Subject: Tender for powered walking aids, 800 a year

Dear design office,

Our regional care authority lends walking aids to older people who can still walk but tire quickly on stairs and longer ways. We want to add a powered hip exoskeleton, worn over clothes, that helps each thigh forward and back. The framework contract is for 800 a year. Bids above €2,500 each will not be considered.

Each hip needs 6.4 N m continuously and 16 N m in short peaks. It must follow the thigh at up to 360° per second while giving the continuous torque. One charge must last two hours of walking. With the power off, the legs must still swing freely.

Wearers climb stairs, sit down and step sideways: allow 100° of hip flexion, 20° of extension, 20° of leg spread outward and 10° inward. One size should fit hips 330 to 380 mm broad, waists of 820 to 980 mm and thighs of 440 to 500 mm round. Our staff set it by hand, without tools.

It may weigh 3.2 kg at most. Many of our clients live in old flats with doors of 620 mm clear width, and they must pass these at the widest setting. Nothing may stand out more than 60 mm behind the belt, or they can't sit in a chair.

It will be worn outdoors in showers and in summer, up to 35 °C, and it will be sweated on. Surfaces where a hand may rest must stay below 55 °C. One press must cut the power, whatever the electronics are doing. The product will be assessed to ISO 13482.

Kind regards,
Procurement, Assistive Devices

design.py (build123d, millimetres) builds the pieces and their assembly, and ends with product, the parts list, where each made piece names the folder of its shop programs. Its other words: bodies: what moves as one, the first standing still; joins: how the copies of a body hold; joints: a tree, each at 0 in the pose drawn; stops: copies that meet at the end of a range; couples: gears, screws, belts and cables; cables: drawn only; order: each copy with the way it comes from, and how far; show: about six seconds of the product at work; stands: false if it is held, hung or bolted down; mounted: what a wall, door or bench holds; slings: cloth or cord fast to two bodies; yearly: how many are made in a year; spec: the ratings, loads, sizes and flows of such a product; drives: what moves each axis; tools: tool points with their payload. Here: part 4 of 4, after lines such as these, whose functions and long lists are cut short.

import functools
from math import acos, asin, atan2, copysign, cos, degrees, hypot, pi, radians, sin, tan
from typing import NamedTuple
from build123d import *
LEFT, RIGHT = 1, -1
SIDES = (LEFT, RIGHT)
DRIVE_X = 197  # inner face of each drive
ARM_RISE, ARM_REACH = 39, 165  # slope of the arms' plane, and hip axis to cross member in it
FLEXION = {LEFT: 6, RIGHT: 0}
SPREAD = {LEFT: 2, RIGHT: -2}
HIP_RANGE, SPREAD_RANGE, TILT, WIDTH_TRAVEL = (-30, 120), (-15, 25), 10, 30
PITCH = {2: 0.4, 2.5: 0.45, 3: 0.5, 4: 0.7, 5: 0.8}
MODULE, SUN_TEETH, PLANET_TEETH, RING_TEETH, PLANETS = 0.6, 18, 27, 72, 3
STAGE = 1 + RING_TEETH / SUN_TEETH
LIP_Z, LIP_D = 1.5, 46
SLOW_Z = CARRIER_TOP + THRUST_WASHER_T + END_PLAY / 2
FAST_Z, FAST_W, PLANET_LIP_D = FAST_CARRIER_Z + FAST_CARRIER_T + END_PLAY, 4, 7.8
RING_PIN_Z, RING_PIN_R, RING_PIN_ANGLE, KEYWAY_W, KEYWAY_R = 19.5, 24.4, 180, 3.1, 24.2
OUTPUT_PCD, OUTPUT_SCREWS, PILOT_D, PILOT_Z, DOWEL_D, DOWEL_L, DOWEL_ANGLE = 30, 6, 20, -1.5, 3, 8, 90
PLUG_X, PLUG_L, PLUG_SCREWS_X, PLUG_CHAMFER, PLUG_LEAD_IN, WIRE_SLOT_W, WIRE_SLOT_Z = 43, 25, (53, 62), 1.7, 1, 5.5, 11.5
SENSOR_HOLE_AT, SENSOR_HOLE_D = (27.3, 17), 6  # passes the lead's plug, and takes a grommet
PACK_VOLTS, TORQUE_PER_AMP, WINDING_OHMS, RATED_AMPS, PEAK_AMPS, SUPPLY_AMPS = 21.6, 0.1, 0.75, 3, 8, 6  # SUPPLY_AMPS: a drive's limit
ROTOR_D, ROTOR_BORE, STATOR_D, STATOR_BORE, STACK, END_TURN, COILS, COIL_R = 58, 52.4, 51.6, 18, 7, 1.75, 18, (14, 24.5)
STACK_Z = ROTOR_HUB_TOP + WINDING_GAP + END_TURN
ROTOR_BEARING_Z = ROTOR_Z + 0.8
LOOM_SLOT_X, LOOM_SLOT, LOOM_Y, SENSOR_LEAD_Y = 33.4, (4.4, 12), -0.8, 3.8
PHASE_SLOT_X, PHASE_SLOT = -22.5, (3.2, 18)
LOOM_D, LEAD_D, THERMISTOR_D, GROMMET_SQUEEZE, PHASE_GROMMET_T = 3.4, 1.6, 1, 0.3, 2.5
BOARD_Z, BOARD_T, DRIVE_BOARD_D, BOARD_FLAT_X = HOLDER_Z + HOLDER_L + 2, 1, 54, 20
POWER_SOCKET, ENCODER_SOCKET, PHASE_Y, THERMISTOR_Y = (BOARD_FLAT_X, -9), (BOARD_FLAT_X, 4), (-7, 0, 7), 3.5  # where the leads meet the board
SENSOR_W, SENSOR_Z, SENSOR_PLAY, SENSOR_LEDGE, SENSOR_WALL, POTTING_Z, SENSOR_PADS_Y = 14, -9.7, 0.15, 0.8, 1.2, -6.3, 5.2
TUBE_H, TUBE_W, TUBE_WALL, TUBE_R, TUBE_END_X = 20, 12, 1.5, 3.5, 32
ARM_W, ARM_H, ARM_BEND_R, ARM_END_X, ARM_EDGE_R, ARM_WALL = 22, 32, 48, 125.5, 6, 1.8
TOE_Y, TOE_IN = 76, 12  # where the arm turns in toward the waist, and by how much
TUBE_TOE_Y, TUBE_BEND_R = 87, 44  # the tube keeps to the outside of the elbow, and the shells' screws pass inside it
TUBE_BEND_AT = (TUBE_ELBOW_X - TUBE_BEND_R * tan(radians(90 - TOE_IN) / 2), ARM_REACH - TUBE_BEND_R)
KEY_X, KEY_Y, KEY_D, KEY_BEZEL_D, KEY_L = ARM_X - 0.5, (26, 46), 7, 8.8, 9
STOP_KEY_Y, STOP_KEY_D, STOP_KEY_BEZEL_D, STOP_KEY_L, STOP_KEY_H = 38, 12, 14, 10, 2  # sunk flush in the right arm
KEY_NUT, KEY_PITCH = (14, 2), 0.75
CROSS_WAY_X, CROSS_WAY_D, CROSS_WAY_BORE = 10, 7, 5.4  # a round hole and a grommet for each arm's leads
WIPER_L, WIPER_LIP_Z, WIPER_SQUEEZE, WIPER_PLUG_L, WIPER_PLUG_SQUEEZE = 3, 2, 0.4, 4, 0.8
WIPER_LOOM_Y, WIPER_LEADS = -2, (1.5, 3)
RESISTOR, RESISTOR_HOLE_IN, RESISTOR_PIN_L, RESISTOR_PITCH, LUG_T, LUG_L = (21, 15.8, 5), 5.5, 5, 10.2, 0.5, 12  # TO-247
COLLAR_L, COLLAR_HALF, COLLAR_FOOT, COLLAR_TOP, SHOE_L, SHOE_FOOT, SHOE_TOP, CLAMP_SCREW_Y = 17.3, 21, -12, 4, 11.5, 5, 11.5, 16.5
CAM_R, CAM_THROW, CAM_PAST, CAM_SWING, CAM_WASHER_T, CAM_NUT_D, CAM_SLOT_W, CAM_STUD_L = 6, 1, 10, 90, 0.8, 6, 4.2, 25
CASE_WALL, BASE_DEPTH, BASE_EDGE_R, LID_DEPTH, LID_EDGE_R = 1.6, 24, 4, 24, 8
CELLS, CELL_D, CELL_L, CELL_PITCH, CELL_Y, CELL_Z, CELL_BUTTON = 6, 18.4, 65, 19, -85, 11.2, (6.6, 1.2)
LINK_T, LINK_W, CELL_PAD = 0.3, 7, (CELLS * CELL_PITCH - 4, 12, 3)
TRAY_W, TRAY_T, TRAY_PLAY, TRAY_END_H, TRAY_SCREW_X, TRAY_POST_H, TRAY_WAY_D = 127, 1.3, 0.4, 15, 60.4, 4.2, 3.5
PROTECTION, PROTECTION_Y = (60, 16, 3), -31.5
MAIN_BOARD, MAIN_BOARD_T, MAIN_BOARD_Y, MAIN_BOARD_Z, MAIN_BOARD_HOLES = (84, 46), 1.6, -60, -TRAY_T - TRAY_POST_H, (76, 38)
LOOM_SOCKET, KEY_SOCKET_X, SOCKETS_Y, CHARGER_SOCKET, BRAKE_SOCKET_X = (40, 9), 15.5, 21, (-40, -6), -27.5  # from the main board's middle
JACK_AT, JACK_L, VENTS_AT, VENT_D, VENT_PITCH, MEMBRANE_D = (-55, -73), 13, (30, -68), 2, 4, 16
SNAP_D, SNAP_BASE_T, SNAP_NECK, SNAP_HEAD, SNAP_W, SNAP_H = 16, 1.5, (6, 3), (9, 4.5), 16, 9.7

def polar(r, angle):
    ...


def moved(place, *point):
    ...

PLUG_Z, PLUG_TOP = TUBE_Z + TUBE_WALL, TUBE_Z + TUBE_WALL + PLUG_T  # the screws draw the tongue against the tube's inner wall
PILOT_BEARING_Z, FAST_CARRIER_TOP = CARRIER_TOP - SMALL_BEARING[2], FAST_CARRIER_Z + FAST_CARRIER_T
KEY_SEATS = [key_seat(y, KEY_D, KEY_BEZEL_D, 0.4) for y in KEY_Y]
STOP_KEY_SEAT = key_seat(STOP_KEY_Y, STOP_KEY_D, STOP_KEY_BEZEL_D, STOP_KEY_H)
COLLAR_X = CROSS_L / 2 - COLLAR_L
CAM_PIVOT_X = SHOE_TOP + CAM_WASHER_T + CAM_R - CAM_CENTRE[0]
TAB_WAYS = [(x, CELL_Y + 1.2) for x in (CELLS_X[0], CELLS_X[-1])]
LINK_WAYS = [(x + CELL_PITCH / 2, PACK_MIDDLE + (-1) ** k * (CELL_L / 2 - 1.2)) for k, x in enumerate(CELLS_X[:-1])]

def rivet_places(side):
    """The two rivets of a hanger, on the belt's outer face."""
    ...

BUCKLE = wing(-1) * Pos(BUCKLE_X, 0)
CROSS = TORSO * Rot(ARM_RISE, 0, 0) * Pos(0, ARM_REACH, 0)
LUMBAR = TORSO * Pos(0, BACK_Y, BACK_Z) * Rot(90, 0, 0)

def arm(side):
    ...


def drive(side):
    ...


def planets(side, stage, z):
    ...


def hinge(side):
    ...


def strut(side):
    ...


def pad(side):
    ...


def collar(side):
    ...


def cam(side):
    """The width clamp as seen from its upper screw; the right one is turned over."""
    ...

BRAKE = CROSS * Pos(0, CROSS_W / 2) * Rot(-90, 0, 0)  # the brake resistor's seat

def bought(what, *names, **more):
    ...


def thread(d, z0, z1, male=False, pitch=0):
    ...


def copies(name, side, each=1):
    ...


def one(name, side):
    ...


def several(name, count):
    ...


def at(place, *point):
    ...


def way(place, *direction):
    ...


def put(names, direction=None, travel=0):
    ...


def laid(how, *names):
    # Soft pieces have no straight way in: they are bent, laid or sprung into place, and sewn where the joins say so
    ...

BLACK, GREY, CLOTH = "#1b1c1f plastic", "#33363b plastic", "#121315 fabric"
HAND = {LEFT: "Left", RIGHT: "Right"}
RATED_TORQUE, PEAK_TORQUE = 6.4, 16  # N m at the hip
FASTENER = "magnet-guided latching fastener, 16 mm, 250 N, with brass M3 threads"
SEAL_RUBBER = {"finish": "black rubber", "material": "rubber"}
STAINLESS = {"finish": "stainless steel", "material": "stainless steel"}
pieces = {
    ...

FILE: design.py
    **bought("sealed lit momentary push key, normally closed, flat, M12 x 0.75 short body with potted leads, 36 V 2 A, red", "Stop key",
             finish="#d0402a plastic", material="PC", grams=3, threads=thread(STOP_KEY_D, -STOP_KEY_L, 0, True, KEY_PITCH)),
    **bought("panel nut M12 x 0.75, 14 across flats", "Key nut", finish="brass", material="brass", grams=1,
             threads=thread(STOP_KEY_D, 0, KEY_NUT[1], pitch=KEY_PITCH)),
    **bought("thick-film power resistor TO-247, 4.7 ohm, 100 W on a heat sink, insulated back", "Brake resistor", finish=BLACK,
             material="ceramic", grams=3.5),
    **bought("ring-lug thermistor NTC 10k, M3", "Brake thermistor", finish="tin", material="copper", grams=0.6),
    **bought("silicone potting compound", "Encoder potting", finish="black rubber", material="silicone", grams=0.5),
    **bought(FASTENER, "Snap stud", finish=BLACK, material="PA6", grams=2, threads=thread(3, 0, SNAP_HEAD[1])),
    **bought(FASTENER, "Snap socket", finish=BLACK, material="PA6", grams=3, threads=thread(3, SNAP_HEAD[1] + 0.1, SNAP_H)),
    **bought("ladder lock for 20 mm webbing", "Ladder lock", finish=BLACK, material="acetal (POM)", grams=2.5),
    **bought("ladder lock for 38 mm webbing", "Thigh adjuster", finish=BLACK, material="acetal (POM)", grams=4),
    **bought("sternum strap slider for 20 mm webbing", "Slider", finish=BLACK, material="acetal (POM)", grams=2.5),
    **bought("side-release buckle for 20 mm webbing", "Buckle socket", "Buckle prongs", finish=BLACK, material="acetal (POM)", grams=2.5),
    **bought("DIN 976 stud M4 x 25", "Cam stud", **STAINLESS, grams=2, threads=thread(4, 0, CAM_STUD_L, True)),
    **bought("barrel nut M4, 6 x 10", "Barrel nut", **STAINLESS, grams=1.6,
             threads=[{"male": False, "d": 4, "pitch": PITCH[4], "from": [-CAM_NUT_D / 2, 0, 0], "to": [CAM_NUT_D / 2, 0, 0]}]),
    **bought("ISO 7379 shoulder screw 6 x 25, M5", "Pad pivot", finish="blackened steel", material="steel", grams=9,
             threads=thread(5, -9.5, 0, True)),
    **bought("spacer 3.2 x 5 x 8", "Spacer", **STAINLESS, grams=0.75), **bought("spacer 4.3 x 6 x 3", "Belt spacer", **STAINLESS, grams=0.3),
    **bought("spacer 3.2 x 5 x 15", "Resistor spacer", finish="aluminium", material="aluminium", grams=0.45),
    **bought("ISO 7093 large washer 3.2 x 9 x 0.8", "Hanger washer", **STAINLESS, grams=0.35),
    **bought("split rubber grommet for a 6 mm hole, bore 3", "Encoder grommet", **SEAL_RUBBER, grams=0.2),
    **bought("thin-wall rubber grommet for a 7 mm hole, bore 5.4", "Way grommet", **SEAL_RUBBER, grams=0.1),
    # The needles run on it. It is pressed through the carrier onto an anvil, flush with the output face.
    **bought("hardened bearing roller 4 x 13.8, h5", "Slow pin", finish="steel", material="bearing steel 100Cr6", grams=1.35),
    **bought("INSERT M3x4", "Hanger insert"), **bought("ISO7089 M3", "Guard washer"), **bought("ISO7089 M4", "Cam washer"),
    **bought("ISO2338 3x6", "Ring pin"), **bought("ISO2338 3x8", "Output dowel"),
    **bought("ISO7380 M3x6", "Arm screw"), **bought("ISO7380 M4x10", "Belt screw"), **bought("ISO7380 M4x16", "Setting screw"),
    **bought("ISO7380 M3x8", "Stop screw"), **bought("ISO7380 M3x6", "Hanger screw"),
    **bought("ISO7380 M3x14", "Guard screw"), **bought("ISO7380 M3x25", "Resistor screw"), **bought("ISO4032 M3", "Resistor nut"),
    **bought("ISO7380 M2.5x25", "Shell screw", finish="blackened steel"),
    **bought("ISO7380 M2.5x8", "Nose screw", finish="blackened steel"),
    **bought("ISO10642 M3x12", "Output screw"), **bought("ISO10642 M3x6", "Stud screw", finish="blackened steel"),
    **bought("ISO10642 M3x8", "Buckle screw", finish="blackened steel"), **bought("ISO4762 M2.5x8", "Motor screw"),
    **bought("ISO7045 M2x4", "Drive board screw"),
    **bought("TAPPING 2.9x13", "Case screw"), **bought("TAPPING 2.9x9.5", "Tray screw"), **bought("TAPPING 2.2x6.5", "Main board screw"),
    **bought("INSERT M2.5x4", "Shell insert"),
    **bought("ISO4035 M8x1", "Socket nut"), **bought("DIN6799 5", "Hinge clip"), **bought("RIVET 4x3.5", "Hanger rivet"),
}

bodies = {"frame": ["Cross member-1"]}
joins, joints, couples, stops, drives, tools, slings, order, cables = [], [], [], [], [], [], [], [], []
AHEAD, BEHIND, UP, DOWN = [0, -1, 0], [0, 1, 0], [0, 0, 1], [0, 0, -1]
# The setting screws have a nylon patch and go in dry; so do the shell, nose and belt screws, which stand in PC-ABS.
# Every other screw that goes into metal is set with medium threadlocker.
order += [put("Cross member-1"), *laid("opened", *several("Way grommet", 2)), put("Brake resistor-1", way(BRAKE, 0, 0, 1), 10),  # on thermal paste
          put("Brake thermistor-1", way(BRAKE, 0, 0, 1), 10), put("Resistor screw-1", way(BRAKE, 0, 0, 1), 30),
          put("Resistor spacer-1", way(BRAKE, 0, 0, -1), 20), put("Resistor nut-1", way(BRAKE, 0, 0, -1), 10)]

for side in SIDES:
    name, hand = HAND[side].lower(), HAND[side]
    c, n = functools.partial(one, side=side), lambda piece, each: copies(piece, side, each)
    out, inward = [side, 0, 0], [-side, 0, 0]
    tail, top, under = way(arm(side), 0, 1, 0), way(arm(side), 0, 0, 1), way(arm(side), 0, 0, -1)
    front, rear = way(hinge(side), 0, -1, 0), way(hinge(side), 0, 1, 0)
    buckle_out, buckle_in = way(pad(side) * BUCKLE, 0, 0, 1), way(pad(side) * BUCKLE, 0, 0, -1)
    flexion, the_strut, cam_lever_copy = [-1, 0, 0], f"{hand} strut-1", f"{hand} cam lever-1"
    above, beneath = way(CROSS, 0, 0, 1), way(CROSS, 0, 0, -1)
    key_shell, screw_shell, *keys = (f"{p}-1" for p in {LEFT: ("Key shell", "Screw shell", "Upper key", "Lower key"),
                                                        RIGHT: ("Right key shell", "Right screw shell", "Stop key")}[side])
    key_nuts, glued_keys = {LEFT: ([], keys), RIGHT: (["Key nut-1"], [])}[side]

    bodies |= {
        f"{name} lock": [cam_lever_copy],
        f"{name} arm": [c(p) for p in ("Arm tube", "Nose screw", "Gear housing", "Output bearing outer", "Ring gear", "Ring pin",
                                       "Grease shield", "Stator", "Motor housing", "Cover seal", "Gap pad", "Drive board", "Drive cover",
                                       "Hip guard", "Encoder board", "Encoder potting", "Encoder grommet", "Loom grommet", "Phase grommet",
                                       "Tube seal", "Tube liner", "Stop sleeve", "Flexion sleeve")] + [key_shell, screw_shell, *keys, *key_nuts]
        + [copy for p, each in (("Arm screw", 2), ("Shell insert", 3), ("Shell screw", 2), ("Rotor bearing outer", 2), ("Motor screw", 4),
                                ("Drive board screw", 3), ("Spacer", 3), ("Guard washer", 3), ("Guard screw", 3), ("Hanger insert", 2),
                                ("Hanger washer", 2), ("Hanger screw", 2)) for copy in n(p, each)],
        f"{name} lever": [c(p) for p in ("Output lever", "Output carrier", "Output bearing inner", "Pilot bearing outer", "Output magnet",
                                         "Output dowel", "Output seal", "Hinge pin", "Hinge clip")]
        + n("Slow pin", PLANETS) + n("Thrust washer", PLANETS) + n("Output screw", OUTPUT_SCREWS),
        f"{name} fast carrier": [c("Fast carrier"), c("Slow sun"), c("Thrust plate"), c("Pilot bearing inner"), *n("Fast pin", PLANETS),
                                 *n("Planet bearing inner", PLANETS)],
        f"{name} rotor": [c(p) for p in ("Rotor shaft", "Rotor hub", "Rotor", "Magnet holder", "Rotor magnet")]
        + n("Rotor bearing inner", 2),
        f"{name} strut": [the_strut, c("Pad pivot"), *n("Hinge bush", 2)],
        f"{name} pad": [c(p) for p in ("Pad shell", "Snap stud", "Stud screw", "Snap socket", "Thigh buckle", "Buckle screw",
                                       "Thigh cushion", "Thigh strap", "Thigh sleeve", "Thigh tab", "Thigh adjuster")],
    }
    joints += [
        {"name": f"{name} lock", "type": "hinge", "on": "frame", "moves": f"{name} lock", "at": at(cam(side), CAM_PIVOT_X, 0),
         "axis": [1, 0, 0], "range": [0, CAM_SWING], "holds_by": [cam_lever_copy, c("Cam washer")]},
        {"name": f"{name} width", "type": "slide", "on": "frame", "moves": f"{name} arm", "at": at(collar(side), 0, 0, COLLAR_L / 2),
         "axis": out, "range": [0, WIDTH_TRAVEL], "after": {f"{name} lock": CAM_SWING}, "holds_by": [c("Lock shoe"), c("Arm tube")]},
        {"name": f"{name} hip", "type": "hinge", "on": f"{name} arm", "moves": f"{name} lever", "at": at(drive(side), 0, 0, LIP_Z + 2.5),
         "axis": flexion, "range": [a - FLEXION[side] for a in HIP_RANGE]},
        {"name": f"{name} fast carrier", "type": "hinge", "on": f"{name} arm", "moves": f"{name} fast carrier",
         "at": at(drive(side), 0, 0, PILOT_BEARING_Z + 2), "axis": flexion},
        {"name": f"{name} rotor", "type": "hinge", "on": f"{name} arm", "moves": f"{name} rotor",
         "at": at(drive(side), 0, 0, ROTOR_BEARING_Z + 5), "axis": flexion},
        {"name": f"{name} spread", "type": "hinge", "on": f"{name} lever", "moves": f"{name} strut", "at": at(hinge(side)),
         "axis": way(hinge(side), 0, -side, 0), "range": [a - SPREAD[side] for a in SPREAD_RANGE], "holds_by": "load"},
        {"name": f"{name} pad tilt", "type": "hinge", "on": f"{name} strut", "moves": f"{name} pad", "at": at(pad(side)),
         "axis": way(strut(side), 1, 0, 0), "range": [-TILT, TILT], "holds_by": "load"},
    ]
    stops += [{"joint": f"{name} lock", "at": end, "between": [cam_lever_copy, c(p)]} for end, p in ((0, "Setting screw"), (CAM_SWING, "Cam stud"))]
    stops += [{"joint": f"{name} width", "at": end, "between": [c("Arm tube"), c("Stop screw")]} for end in (0, WIDTH_TRAVEL)]
    stops += [{"joint": f"{name} spread", "at": end - SPREAD[side], "between": [the_strut, c("Output lever")]} for end in SPREAD_RANGE]
    stops += [{"joint": f"{name} pad tilt", "at": end, "between": [c("Pad shell"), the_strut]} for end in (-TILT, TILT)]
    for stage, speed, bearing, z, on, driver in ((0, "slow", "Needle cage", SLOW_Z, "lever", "hip"),
                                                 (1, "fast", "Planet bearing outer", FAST_Z, "fast carrier", "fast carrier")):
        wheels = n(f"{speed.title()} planet", PLANETS)
        for k, place in enumerate(planets(side, stage, z)):
            planet = f"{name} {speed} planet {k + 1}"
            bodies[planet] = [wheels[k], n(bearing, PLANETS)[k]]
            joints.append({"name": planet, "type": "hinge", "on": f"{name} {on}", "moves": planet, "at": at(place, 0, 0, 2),
                           "axis": flexion})
            couples.append({"follows": planet, "drive": f"{name} {driver}", "ratio": -RING_TEETH / PLANET_TEETH,
                            "between": [wheels[k], c("Ring gear")], "planet": True})
        couples.append({"follows": f"{name} {('fast carrier', 'rotor')[stage]}", "drive": f"{name} {driver}", "ratio": STAGE,
                        "between": [c(("Slow sun", "Rotor shaft")[stage]), wheels[0]], "planet": True})
    drives.append({"joint": f"{name} hip", "by": [c("Stator"), c("Rotor")], "rated": RATED_TORQUE, "peak": PEAK_TORQUE, "speed": 360,
                   "brake": False})
    tools.append({"on": c("Pad shell"), "at": at(pad(side)), "payload_kg": 0})  # it carries nothing: it pushes and pulls the thigh
    slings.append([f"{hand} hanger-1", "frame", f"{name} arm"])

    joins += [[c(a), c(b), how] for a, b, how in (
        ("Output bearing outer", "Gear housing", "press"), ("Output bearing inner", "Output carrier", "press"),
        ("Ring gear", "Gear housing", "press"), ("Ring pin", "Gear housing", "press"), ("Pilot bearing outer", "Output carrier", "press"),
        ("Pilot bearing inner", "Slow sun", "press"), ("Slow sun", "Fast carrier", "press"), ("Output dowel", "Output carrier", "press"),
        ("Output magnet", "Output carrier", "glue"), ("Grease shield", "Ring gear", "glue"), ("Rotor hub", "Rotor shaft", "press"),
        ("Rotor", "Rotor hub", "glue"), ("Magnet holder", "Rotor shaft", "glue"), ("Rotor magnet", "Rotor shaft", "glue"),
        ("Stator", "Motor housing", "glue"), ("Gap pad", "Motor housing", "glue"), ("Hinge pin", "Output lever", "glue"),
        ("Hinge clip", "Hinge pin", "snap"),
        ("Loom grommet", "Motor housing", "press"), ("Phase grommet", "Motor housing", "press"), ("Tube seal", "Arm tube", "press"), ("Tube liner", "Arm tube", "glue"),
        ("Gear housing", "Arm tube", "glue"), ("Encoder board", "Hip guard", "glue"), ("Encoder potting", "Encoder board", "glue"),
        ("Thigh cushion", "Pad shell", "glue"),  # on self-adhesive hook tape, so that it comes off for washing
        ("Thigh strap", "Thigh adjuster", "tie"),  # threaded through, and locked by its own pull
        ("Thigh tab", "Thigh adjuster", "sew"), ("Thigh tab", "Pad shell", "sew"),  # sewn to itself round their bars
        ("Thigh strap", "Thigh buckle", "sew"), ("Thigh sleeve", "Thigh strap", "sew"))]
    # The brass inserts are melted in
    joins += [[copy, key_shell, "press"] for copy in n("Shell insert", 3)] + [[copy, key_shell, "glue"] for copy in glued_keys]
    joins += [[copy, c(host), how] for p, each, host, how in (
        ("Slow pin", PLANETS, "Output carrier", "press"), ("Fast pin", PLANETS, "Fast carrier", "press"),
        ("Rotor bearing inner", 2, "Rotor shaft", "glue"), ("Rotor bearing outer", 2, "Motor housing", "press"),
        ("Hanger insert", 2, "Hip guard", "press")) for copy in n(p, each)]
    joins += [[a, b, "glue"] for p, q in (("Planet bearing inner", "Fast pin"), ("Planet bearing outer", "Fast planet"))
              for a, b in zip(n(p, PLANETS), n(q, PLANETS))]
    joins += [[bush, the_strut, "press"] for bush in n("Hinge bush", 2)]
    joins += [[c(p), "Cross member-1", how] for p, how in (("Collar", "glue"), ("Belt bracket", "glue"), ("Case grommet", "press"))]
    joins += [[c("Cam stud"), c("Barrel nut"), "glue"]]  # with high-strength threadlocker, so that the lever sets the stud
    joins += [[c("Shoulder welt"), f"{hand} facing-1", "sew"]]
    joins += [[f"{hand} {a}-1", f"{b}-1", "sew"] for a, b in (("facing", f"{hand} shoulder pad"), ("upper strap", f"{hand} facing"),
                                                              ("facing", "Yoke"), ("lower strap", "Belt shell"), ("band", "Belt shell"))]
    # Straps are sewn round a bar, or threaded through a lock where they are set; the slider grips its strap and can be moved
    joins += [[f"{hand} upper strap-1", c("Ladder lock"), "sew"], [f"{hand} lower strap-1", c("Ladder lock"), "tie"],
              [f"{hand} upper strap-1", c("Slider"), "sew"], [f"{hand} chest strap-1", c("Slider"), "sew"],
              [f"{hand} chest strap-1", *(("Buckle socket-1", "sew") if side == LEFT else ("Buckle prongs-1", "tie"))]]

    def group(title, *steps):
        return {"group": f"{name} {title}", "steps": list(steps)}

    def fit(title, direction, travel):
        return put(f"@{name} {title}", direction, travel)

    def bearing(title, k=0, each=1):
        return [n(f"{title} bearing inner", each)[k], n(f"{title} bearing outer", each)[k]]

    order += [
        put(c("Belt bracket"), out, 70), put(c("Case grommet"), out, 30), put(c("Collar"), out, 20),
        group("output", put(c("Output carrier")), put(n("Slow pin", PLANETS), out, 15), put(bearing("Pilot"), out, 15),
              put(c("Output dowel"), inward, 10)),
        *[group(f"planet {k + 1}", put(n("Fast planet", PLANETS)[k]), put(bearing("Planet", k, PLANETS), out, 8)) for k in range(PLANETS)],
        group("fast stage", put(c("Fast carrier")), put(n("Fast pin", PLANETS), out, 10), put(c("Thrust plate"), inward, 5),
              put(c("Slow sun"), inward, 10), *[fit(f"planet {k + 1}", out, 10) for k in range(PLANETS)]),
        group("rotor", put(c("Rotor shaft")), put(c("Rotor hub"), out, 20), put(c("Rotor"), out, 20)),
        group("motor", put(c("Motor housing")), put(bearing("Rotor", 0, 2), inward, 20), put(bearing("Rotor", 1, 2), out, 20),
              put(c("Stator"), inward, 20), fit("rotor", inward, 25), put(c("Magnet holder"), out, 12), put(c("Rotor magnet"), out, 10),
              *laid("opened", c("Cover seal")), put(c("Phase grommet"), out, 8), put(c("Gap pad"), out, 8), put(c("Drive board"), out, 10),
              put(n("Drive board screw", 3), out, 10)),
        group("lever", put(c("Output lever")), *laid("opened", c("Output seal"))),
        group("guard", put(c("Hip guard")), put(n("Hanger insert", 2), inward, 8), put(c("Encoder board"), out, 8),
              *laid("poured", c("Encoder potting"))),
        # The leads are drawn through tongue, tube, seal and cross member with bare crimps, and then get their plugs.
        group("tube", put(c("Arm tube")), put(c("Tube liner"), inward, 100), put(c("Tube seal"), inward, 10)),
        group("key shell", put(key_shell), put(n("Shell insert", 3), beneath, 25), put(keys, above, 25),
              *[put(nut, beneath, 30) for nut in key_nuts]),
        group("arm", put(c("Gear housing")), put(bearing("Output"), out, 25), fit("output", out, 30),
              put(c("Ring pin"), way(drive(side), *polar(1, RING_PIN_ANGLE)), 16), put(c("Ring gear"), out, 20),
              put(n("Thrust washer", PLANETS), out, 20), put(n("Needle cage", PLANETS), out, 20), put(n("Slow planet", PLANETS), out, 20),
              # The slow sun is pressed home with the pilot bearing's inner ring on the anvil; the magnet, bonded all round, then shuts its way.
              fit("fast stage", out, 25), put(c("Output magnet"), inward, 8),
              put(c("Grease shield"), out, 8), fit("motor", out, 15), put(n("Motor screw", 4), out, 25),
              put(c("Loom grommet"), out, 22), *laid("opened", c("Encoder grommet")), fit("lever", inward, 15),
              put(n("Output screw", OUTPUT_SCREWS), inward, 20), put(n("Spacer", 3), inward, 10),
              put([c("Stop sleeve"), c("Flexion sleeve")], inward, 10), fit("guard", inward, 15), put(n("Guard washer", 3), inward, 10),
              put(n("Guard screw", 3), inward, 20), fit("tube", tail, 35), put(n("Arm screw", 2), inward, 15),
              put(c("Drive cover"), out, 35), fit("key shell", above, 50),
              put(screw_shell, beneath, 50), put([*n("Shell screw", 2), c("Nose screw")], beneath, 45)),
        fit("arm", out, 110), put(c("Stop screw"), tail, 12), put(c("Lock shoe"), tail, 15), put(c("Setting screw"), tail, 20),
        put(c("Cam washer"), tail, 5),
        group("cam", put(cam_lever_copy), put(c("Barrel nut"), out, 12), put(c("Cam stud"), way(arm(side), 0, -1, 0), 12)),
        fit("cam", tail, 25),
        group("strut", put(the_strut), put(n("Hinge bush", 2)[0], front, 12), put(n("Hinge bush", 2)[1], rear, 12)),
        fit("strut", way(strut(side), 0, 0, -1), 25), put(c("Hinge pin"), front, 35), put(c("Hinge clip"), way(hinge(side), 0, 0, -1), 14),
        group("pad", put(c("Pad shell")), put([c("Snap stud"), c("Snap socket")], buckle_out, 10), put(c("Stud screw"), buckle_in, 10),
              put(c("Thigh cushion"), way(pad(side), 0, 1, 0), 30)),
        fit("pad", way(pad(side), -1, 0, 0),
            3) | {"path": [[3 * v for v in way(pad(side), -1, 0, 0)], [25 * v for v in way(pad(side), 0, 1, 0)]]},
        put(c("Pad pivot"), way(pad(side), -1, 0, 0), 45), put(c("Thigh adjuster"), way(pad(side), 0, 1, 0), 30),
        put(c("Thigh buckle"), buckle_out, 15), put(c("Buckle screw"), buckle_out, 10),
        *laid("threaded", c("Thigh tab"), c("Thigh strap")), *laid("tied", c("Thigh sleeve")),
    ]

joins += [[ring, cell, "glue"] for ring, cell in zip(several("Cell insulator", CELLS), several("Cell", CELLS))]
joins += [[spacer, "Lumbar base-1", "press"] for spacer in several("Belt spacer", 4)]
joins += [[part, "Cell tray-1", "glue"] for part in ("Protection board-1", *several("Cell pad", 2))]
joins += [[f"Cell link-{k}", f"Cell-{k + step}", "weld"] for k in range(1, CELLS) for step in (0, 1)]
joins += [["Cell tab-1", "Cell-1", "weld"], ["Cell tab-2", f"Cell-{CELLS}", "weld"], ["Vent membrane-1", "Lumbar lid-1", "glue"],
          ["Lumbar pad-1", "Back plate-1", "glue"]]  # on self-adhesive hook tape, so that it comes off the screws
bodies["socket cap"] = ["Socket cap-1"]
joints.append({"name": "socket cap", "type": "slide", "on": "frame", "moves": "socket cap", "at": at(LUMBAR, *JACK_AT, -LID_DEPTH),
               "axis": BEHIND, "range": [0, 10], "loose": True, "holds_by": ["Socket cap-1", "Charge socket-1"]})
joins += [[f"{a}-1", b, how] for a, b, how in (("Belt lining", "Belt shell-1", "sew"), ("Loop patch", "Belt shell-1", "sew"),
                                               ("Hook patch", "Belt lining-1", "sew"),
                                               ("Yoke tab", "Yoke-1", "sew"), ("Yoke tab", "Ladder lock-3", "sew"),
                                               ("Back strap", "Ladder lock-3", "tie"), ("Back strap", "Belt shell-1", "sew"))]
order += [
    {"group": "battery", "steps": [put(several("Cell", CELLS)), put(several("Cell insulator", CELLS)[::2], UP, 10),
                                   put(several("Cell insulator", CELLS)[1::2], DOWN, 10), put(several("Cell link", 5)[::2], UP, 10),
                                   put(several("Cell link", 5)[1::2] + several("Cell tab", 2), DOWN, 10)]},
    {"group": "tray", "steps": [put("Cell tray-1"), put(several("Cell pad", 2), AHEAD, 20), put("Protection board-1", BEHIND, 10)]},
    {"group": "base", "steps": [put("Lumbar base-1"), put(several("Belt spacer", 4), AHEAD, 10), put("@battery", BEHIND, 30),
                                put("@tray", BEHIND, 25), put(several("Tray screw", 4), BEHIND, 20), put("Main board-1", BEHIND, 20),
                                put(several("Main board screw", 4), BEHIND, 20), put(["Upper cord-1", "Lower cord-1"], BEHIND, 10)]},
    {"group": "lid", "steps": [put("Lumbar lid-1"), put("Charge socket-1", BEHIND, 20), put("Socket nut-1", AHEAD, 25),
                               put("Vent membrane-1", AHEAD, 25), put("Socket cap-1", BEHIND, 10)]},
    put("@base", AHEAD, 45), put("@lid", BEHIND, 40), put(several("Case screw", 6), BEHIND, 40),
    # Belt and harness are sewn and riveted complete, away from the frame, and screwed on last.
    {"group": "harness", "steps": [
        put("Belt shell-1"), *laid("tied", "Loop patch-1", "Left hanger-1", "Right hanger-1"),
        *[put(copies("Hanger rivet", side, 2), way(rivet_places(side)[0], 0, 0, 1), 10) for side in SIDES], *laid("wound", "Belt lining-1"),
        *laid("tied", "Hook patch-1"), put("Ladder lock-3", BEHIND, 20), *laid("threaded", "Back strap-1", "Yoke tab-1"), *laid("tied", "Yoke-1"),
        *[step for side, hand in HAND.items()
          for step in (*laid("tied", f"{hand} facing-1", f"{hand} shoulder pad-1"), put(one("Ladder lock", side), AHEAD, 20),
                       *laid("threaded", f"{hand} upper strap-1", f"{hand} lower strap-1", f"{hand} band-1"),
                       put(one("Slider", side), AHEAD, 20), *laid("tied", one("Shoulder welt", side)))],
        put(["Buckle socket-1", "Buckle prongs-1"], AHEAD, 20), *laid("threaded", "Left chest strap-1", "Right chest strap-1")]},
    put("@harness", AHEAD, 250), put("Back plate-1", AHEAD, 20), put(several("Belt screw", 4), AHEAD, 15), put("Lumbar pad-1", AHEAD, 20),
    *[step for side in SIDES for step in (put(copies("Hanger washer", side, 2), [-side, 0, 0], 5),
                                          put(copies("Hanger screw", side, 2), [-side, 0, 0], 8))],
]


def cable(d, finish, *runs):
    """A lead along corners, each run of them in a frame of one body; it rounds them at 3.2 diameters where there is room."""
    corners = [(body, moved(place, *point)) for body, place, *points in runs for point in points]
    ways = [(b - a).normalized() for (_, a), (_, b) in zip(corners, corners[1:])]
    marks = [(*corners[0], ways[0])]
    for (_, before), (body, corner), (_, after), arrives, leaves in zip(corners, corners[1:], corners[2:], ways, ways[1:]):
        lead = min(max(3.2 * d * tan(radians(arrives.get_angle(leaves) / 2)), d), (corner - marks[-1][1]).length,
                   0.75 * (after - corner).length)
        marks += [(body, corner - arrives * lead, arrives), (body, corner + leaves * lead, leaves)]
    marks.append((*corners[-1], ways[-1]))
    marks = [m for m, following in zip(marks, marks[1:]) if (m[1] - following[1]).length > 0.3] + marks[-1:]
    return {"d": d, "finish": f"{finish} rubber", "through": [[body, [round(v, 2) for v in point], [round(v, 4) for v in heading]]
                                                              for body, point, heading in marks]}


def in_tube(aside, lift):
    """Corners along an arm tube, from the collar round the elbow to the toe."""
    elbow = [Vector(TUBE_BEND_AT) + Vector(polar(TUBE_BEND_R + aside, 90 - (90 - TOE_IN) * k / 4)) for k in range(5)]
    return [(COLLAR_X, ARM_REACH + aside, lift), *[(p.X, p.Y, lift) for p in elbow], (DRIVE_X + CHANNEL_Z + aside / 2, TUBE_TOE_Y, lift)]


# Rails  BAT   six cells by way of the protection board: 21.6 V (18 to 25.2), 12 A peak, 15 A fuse; charged from the socket, through a
#              2 A fuse, by a 25.2 V 1.5 A constant-current charger
#        VM    BAT behind the main switch (main board). Each drive limits itself to 6 A, and has a 7 A fuse and 0.5 mm2 cores in its loom.
#              A diode clamps its spikes
#        3V3   step-down converters on the main board (0.1 A) and on each drive board (0.1 A)
#        12V   linear regulator on each drive board, for its gate driver: 0.03 A; a zener on the main board, for the chopper's: 1 mA
# Motors          three-phase bridge on each drive board, 8 A peak, measured in both directions; three phase leads
# Brake resistor  chopper on the main board, from 25.3 V on (4.22 V a cell, under the protection's trip): 136 W, against 126 W from both
#                 hips braking at peak torque and full speed; two leads, and one for its thermistor, which cuts the braking back at 60 C
# Thermistors     winding: analogue input of each drive board; thermistor lead. Housing: on the drive board, which holds it under 70 C
# Rotor encoders  chip in the middle of each drive board; no lead
# Hip encoders    chip on each potted encoder board, read over I2C, and fed through a 0.1 A resettable fuse; encoder lead
# Drive boards    CAN pair in the looms, ended by 120 ohms in each drive. The looms run pin for pin: 1 CANH, 2 CANL, 3 GND, 4 VM
# Inertial sensor and sounder  on the main board
# Level keys      on the left arm: inputs and lamp outputs of the main board; a lead each. The upper one, held for 2 s, switches on
# Stop key        on the right arm; one lead for its contact, one for its lamp. Its contact carries the main board's self-hold: pressed,
#                 or with its lead broken, it opens the main switch and shuts the converter off, whatever the controller does, and
#                 both stay off when it is let go
# No holding brake and no fan.
SOCKET_Y, SOCKET_Z, PACK_Z = MAIN_BOARD_Y + SOCKETS_Y, MAIN_BOARD_Z - MAIN_BOARD_T, -TRAY_T - PROTECTION[2] / 2
CHANNEL_Z, CHANNEL_LEADS_Y = (WIRE_SLOT_Z + ARM_W - PLUG_Z) / 2, 1.8
KEY_FEET = [(y, z - KEY_L) for (_, y, z), *_ in KEY_SEATS] + [(STOP_KEY_Y, STOP_KEY_SEAT[0][2] - STOP_KEY_L)]  # along and across the drive
KEY_RUNS = {  # each lead's last corner, on the neck, and its end on the key's foot
    LEFT: [((32.5, 16, 16.5), (*KEY_FEET[0], 12.5)), ((36.5, 14.5, 16), (*KEY_FEET[1], 11))],
    RIGHT: [((x - 2, 12, 16), (x, KEY_FEET[2][1], 14.8)) for x in (STOP_KEY_Y - 2, STOP_KEY_Y + 2)],
}

for side in SIDES:
    body, plug_z, wire_z, loom_y = f"{HAND[side].lower()} arm", BOARD_Z - 1.6, STACK_Z + STACK + END_TURN, MAIN_BOARD_Y + LOOM_SOCKET[1]

    def slack_loop(way_x, aside, lift, *corners):
        """From a socket of the main board, out and back for the width setting, and through the cross member's grommet and the tube's seal."""
        return [("frame", LUMBAR, *[(side * x, y, z) for x, y, z in corners]),
                ("frame", CROSS, *[(side * (CROSS_WAY_X + way_x), aside * 0.6, z) for z in (-25, lift)]),
                (body, arm(side), (TUBE_END_X - WIPER_L, ARM_REACH + aside, side * lift), *in_tube(aside, side * lift))]

    cables += [
        cable(LOOM_D, "black", *slack_loop(0.6, 0, WIPER_LOOM_Y, (LOOM_SOCKET[0], loom_y, SOCKET_Z - 4), (74, loom_y, -11), (82, -19, -6)),
              (body, drive(side), (PLUG_X + PLUG_L + 3, side * LOOM_Y, CHANNEL_Z), (PLUG_X + 6, side * LOOM_Y, CHANNEL_Z),
               (LOOM_SLOT_X - 0.4, LOOM_Y, CHANNEL_Z - 0.3), (LOOM_SLOT_X, LOOM_Y, 27.5), (34.5, -3.5, 35), (28.5, -8.5, 41),
               (*POWER_SOCKET, plug_z))),
        *[cable(LEAD_D, "grey", *slack_loop(-1.6, way_out * WIPER_LEADS[0], WIPER_LEADS[1], (KEY_SOCKET_X + way_out, SOCKET_Y, SOCKET_Z - 2),
                                            (KEY_SOCKET_X + way_out, -31, -10 + way_out), (47, -35, -9 + way_out),
                                            (47 + way_out, -23.5 + way_out, -13.5 + way_out), (22, -23.5 + way_out, -14 + way_out)),
                (body, drive(side), *[(x, side * y, z) for x, y, z in (
                    (PLUG_X + PLUG_L + 3, CHANNEL_LEADS_Y, CHANNEL_Z + 0.9 * way_out), (PLUG_X, CHANNEL_LEADS_Y, CHANNEL_Z + 0.5),
                    (36 + way_out / 2, CHANNEL_LEADS_Y - 0.5, 17), *run)]))
          for way_out, run in zip((-1, 1), KEY_RUNS[side])],
        cable(LEAD_D, "grey", (body, drive(side), (0, SENSOR_PADS_Y, SENSOR_Z + BOARD_T + LEAD_D / 2),
                               (0, SENSOR_HOLE_AT[1] - 2, SENSOR_Z + BOARD_T + LEAD_D / 2), (14, SENSOR_HOLE_AT[1], -9.5),
                               (*SENSOR_HOLE_AT, -8), (*SENSOR_HOLE_AT, 8), (31, 15, 17.5), (LOOM_SLOT_X, SENSOR_LEAD_Y, 17.5),
                               (LOOM_SLOT_X, SENSOR_LEAD_Y, plug_z - 1.5), (*ENCODER_SOCKET, plug_z))),
        *[cable(d, colour, (body, drive(side), (PHASE_SLOT_X, y, wire_z - 1), (PHASE_SLOT_X, y, BOARD_Z)))
          for d, colour, y in zip((LEAD_D, LEAD_D, LEAD_D, THERMISTOR_D), ("yellow", "blue", "green", "white"), (*PHASE_Y, THERMISTOR_Y))],
    ]
PIN_TIP_X = RESISTOR_HOLE_IN - RESISTOR[0] - RESISTOR_PIN_L
for k, (d, colour, (x, y, z)) in enumerate(((LEAD_D, "red", (PIN_TIP_X, -RESISTOR_PITCH / 2, RESISTOR[2] / 2)),
                                           (LEAD_D, "black", (PIN_TIP_X, RESISTOR_PITCH / 2, RESISTOR[2] / 2)),
                                           (THERMISTOR_D, "white", (-LUG_L, 0, RESISTOR[2] + 1.7)))):
    socket_x, foot_y, lane_x = BRAKE_SOCKET_X + 3 - 2 * k, MAIN_BOARD_Y - MAIN_BOARD[1] / 2, -47.5 + 1.8 * k
    cables.append(cable(d, colour, ("frame", LUMBAR, (socket_x, foot_y, SOCKET_Z - 1), (socket_x, foot_y - 7.6 + 1.7 * k, SOCKET_Z - 1),
                                    (lane_x, foot_y - 7.6 + 1.7 * k, SOCKET_Z - 1), (lane_x, -66, -6), (lane_x, -24, -6), (lane_x, -12, -9),
                                    (lane_x, -4, -16)), ("frame", BRAKE, (lane_x, y, z + 2), (x, y, z))))
PACK_TOP, PACK_FOOT = PROTECTION_Y + PROTECTION[1] / 2, PROTECTION_Y - PROTECTION[1] / 2
for pole, colour, (x, y) in zip((-1, 1), ("black", "red"), TAB_WAYS):
    charger_y = MAIN_BOARD_Y + CHARGER_SOCKET[1] - 1.25 * pole
    cables += [
        cable(2, colour, ("frame", LUMBAR, (x, CELL_Y - LINK_T, 1.5), (x, y, PACK_Z), (x, PROTECTION_Y, PACK_Z),
                          (pole * PROTECTION[0] / 2, PROTECTION_Y, PACK_Z))),
        # The pack's lead stands in a bow, so that its plug can be drawn; the socket's is long enough to lay the lid aside.
        cable(2, colour, ("frame", LUMBAR, (PROTECTION[0] / 2 - 4 - 2.5 * pole, PACK_TOP, PACK_Z), (22 - 2.5 * pole, -16.5 - pole, -5),
                          (pole * 2.5, -17 - pole, SOCKET_Z - 3), (pole * 2.5, SOCKET_Y - 8, SOCKET_Z - 3))),
        cable(1.2, colour, ("frame", LUMBAR, (JACK_AT[0] + 2 * pole, JACK_AT[1], JACK_L - LID_DEPTH),
                            (JACK_AT[0] + 2 * pole, JACK_AT[1] - 3, -5), (JACK_AT[0] + 4, -88 + 0.7 * pole, -5), (20, -88 + 0.7 * pole, -5),
                            (20, -88 + 0.7 * pole, -13), (-46, -88 + 0.7 * pole, -13), (-48 + pole, charger_y, SOCKET_Z - 3.4),
                            (CHARGER_SOCKET[0] + 2, charger_y, SOCKET_Z - 3.4))),
    ]
for k, (x, y) in enumerate(LINK_WAYS):  # balance leads
    end, edge = (CELL_Y - LINK_T, PACK_FOOT) if k % 2 else (CELL_Y + CELL_L + LINK_T, PACK_TOP)
    last = (x, edge, PACK_Z) if abs(x) < PROTECTION[0] / 2 else (copysign(PROTECTION[0] / 2, x), PACK_TOP - 2, PACK_Z)
    cables.append(cable(0.8, "white", ("frame", LUMBAR, (x, end, CELL_Z - LINK_W / 2), (x, y, 2), (x, y, PACK_Z), last)))


def stride(left, right, seconds, spread=0, tilt=0):
    """The hips at these angles of flexion; struts and pads follow the thighs."""
    move = {}
    for side, angle in zip(SIDES, (left, right)):
        hand = HAND[side].lower()
        move |= {f"{hand} hip": angle - FLEXION[side], f"{hand} spread": spread, f"{hand} pad tilt": tilt * side}
    return {"move": move, "seconds": seconds}


product = {
    "name": "Powered hip exoskeleton", "yearly": 800,
    "pieces": pieces, "bodies": bodies, "joins": joins, "joints": joints, "stops": stops, "couples": couples, "slings": slings,
    "drives": drives, "tools": tools, "cables": cables, "order": order,
    "show": [stride(35, -12, 0.6, tilt=5), stride(-12, 35, 0.8, tilt=-5), stride(35, -12, 0.8, tilt=5),
             stride(-8, 80, 1, tilt=-8), stride(80, -8, 1.1, tilt=8),
             stride(45, 45, 1, spread=20), stride(FLEXION[LEFT], FLEXION[RIGHT], 0.9)],
    "stands": False, "mounted": ["Belt lining-1"],  # it is worn: the waist holds the belt
    "spec": {"grams": 2450, "volts": PACK_VOLTS, "run_hours": 2,
             "loads": [{"joint": f"{hand.lower()} hip", "newton_metres": PEAK_TORQUE} for hand in HAND.values()]
             + [{"on": one("Pad shell", side), "newtons": 55, "way": way(pad(side), 0, -1, 0), "at": at(pad(side))} for side in SIDES]},
}
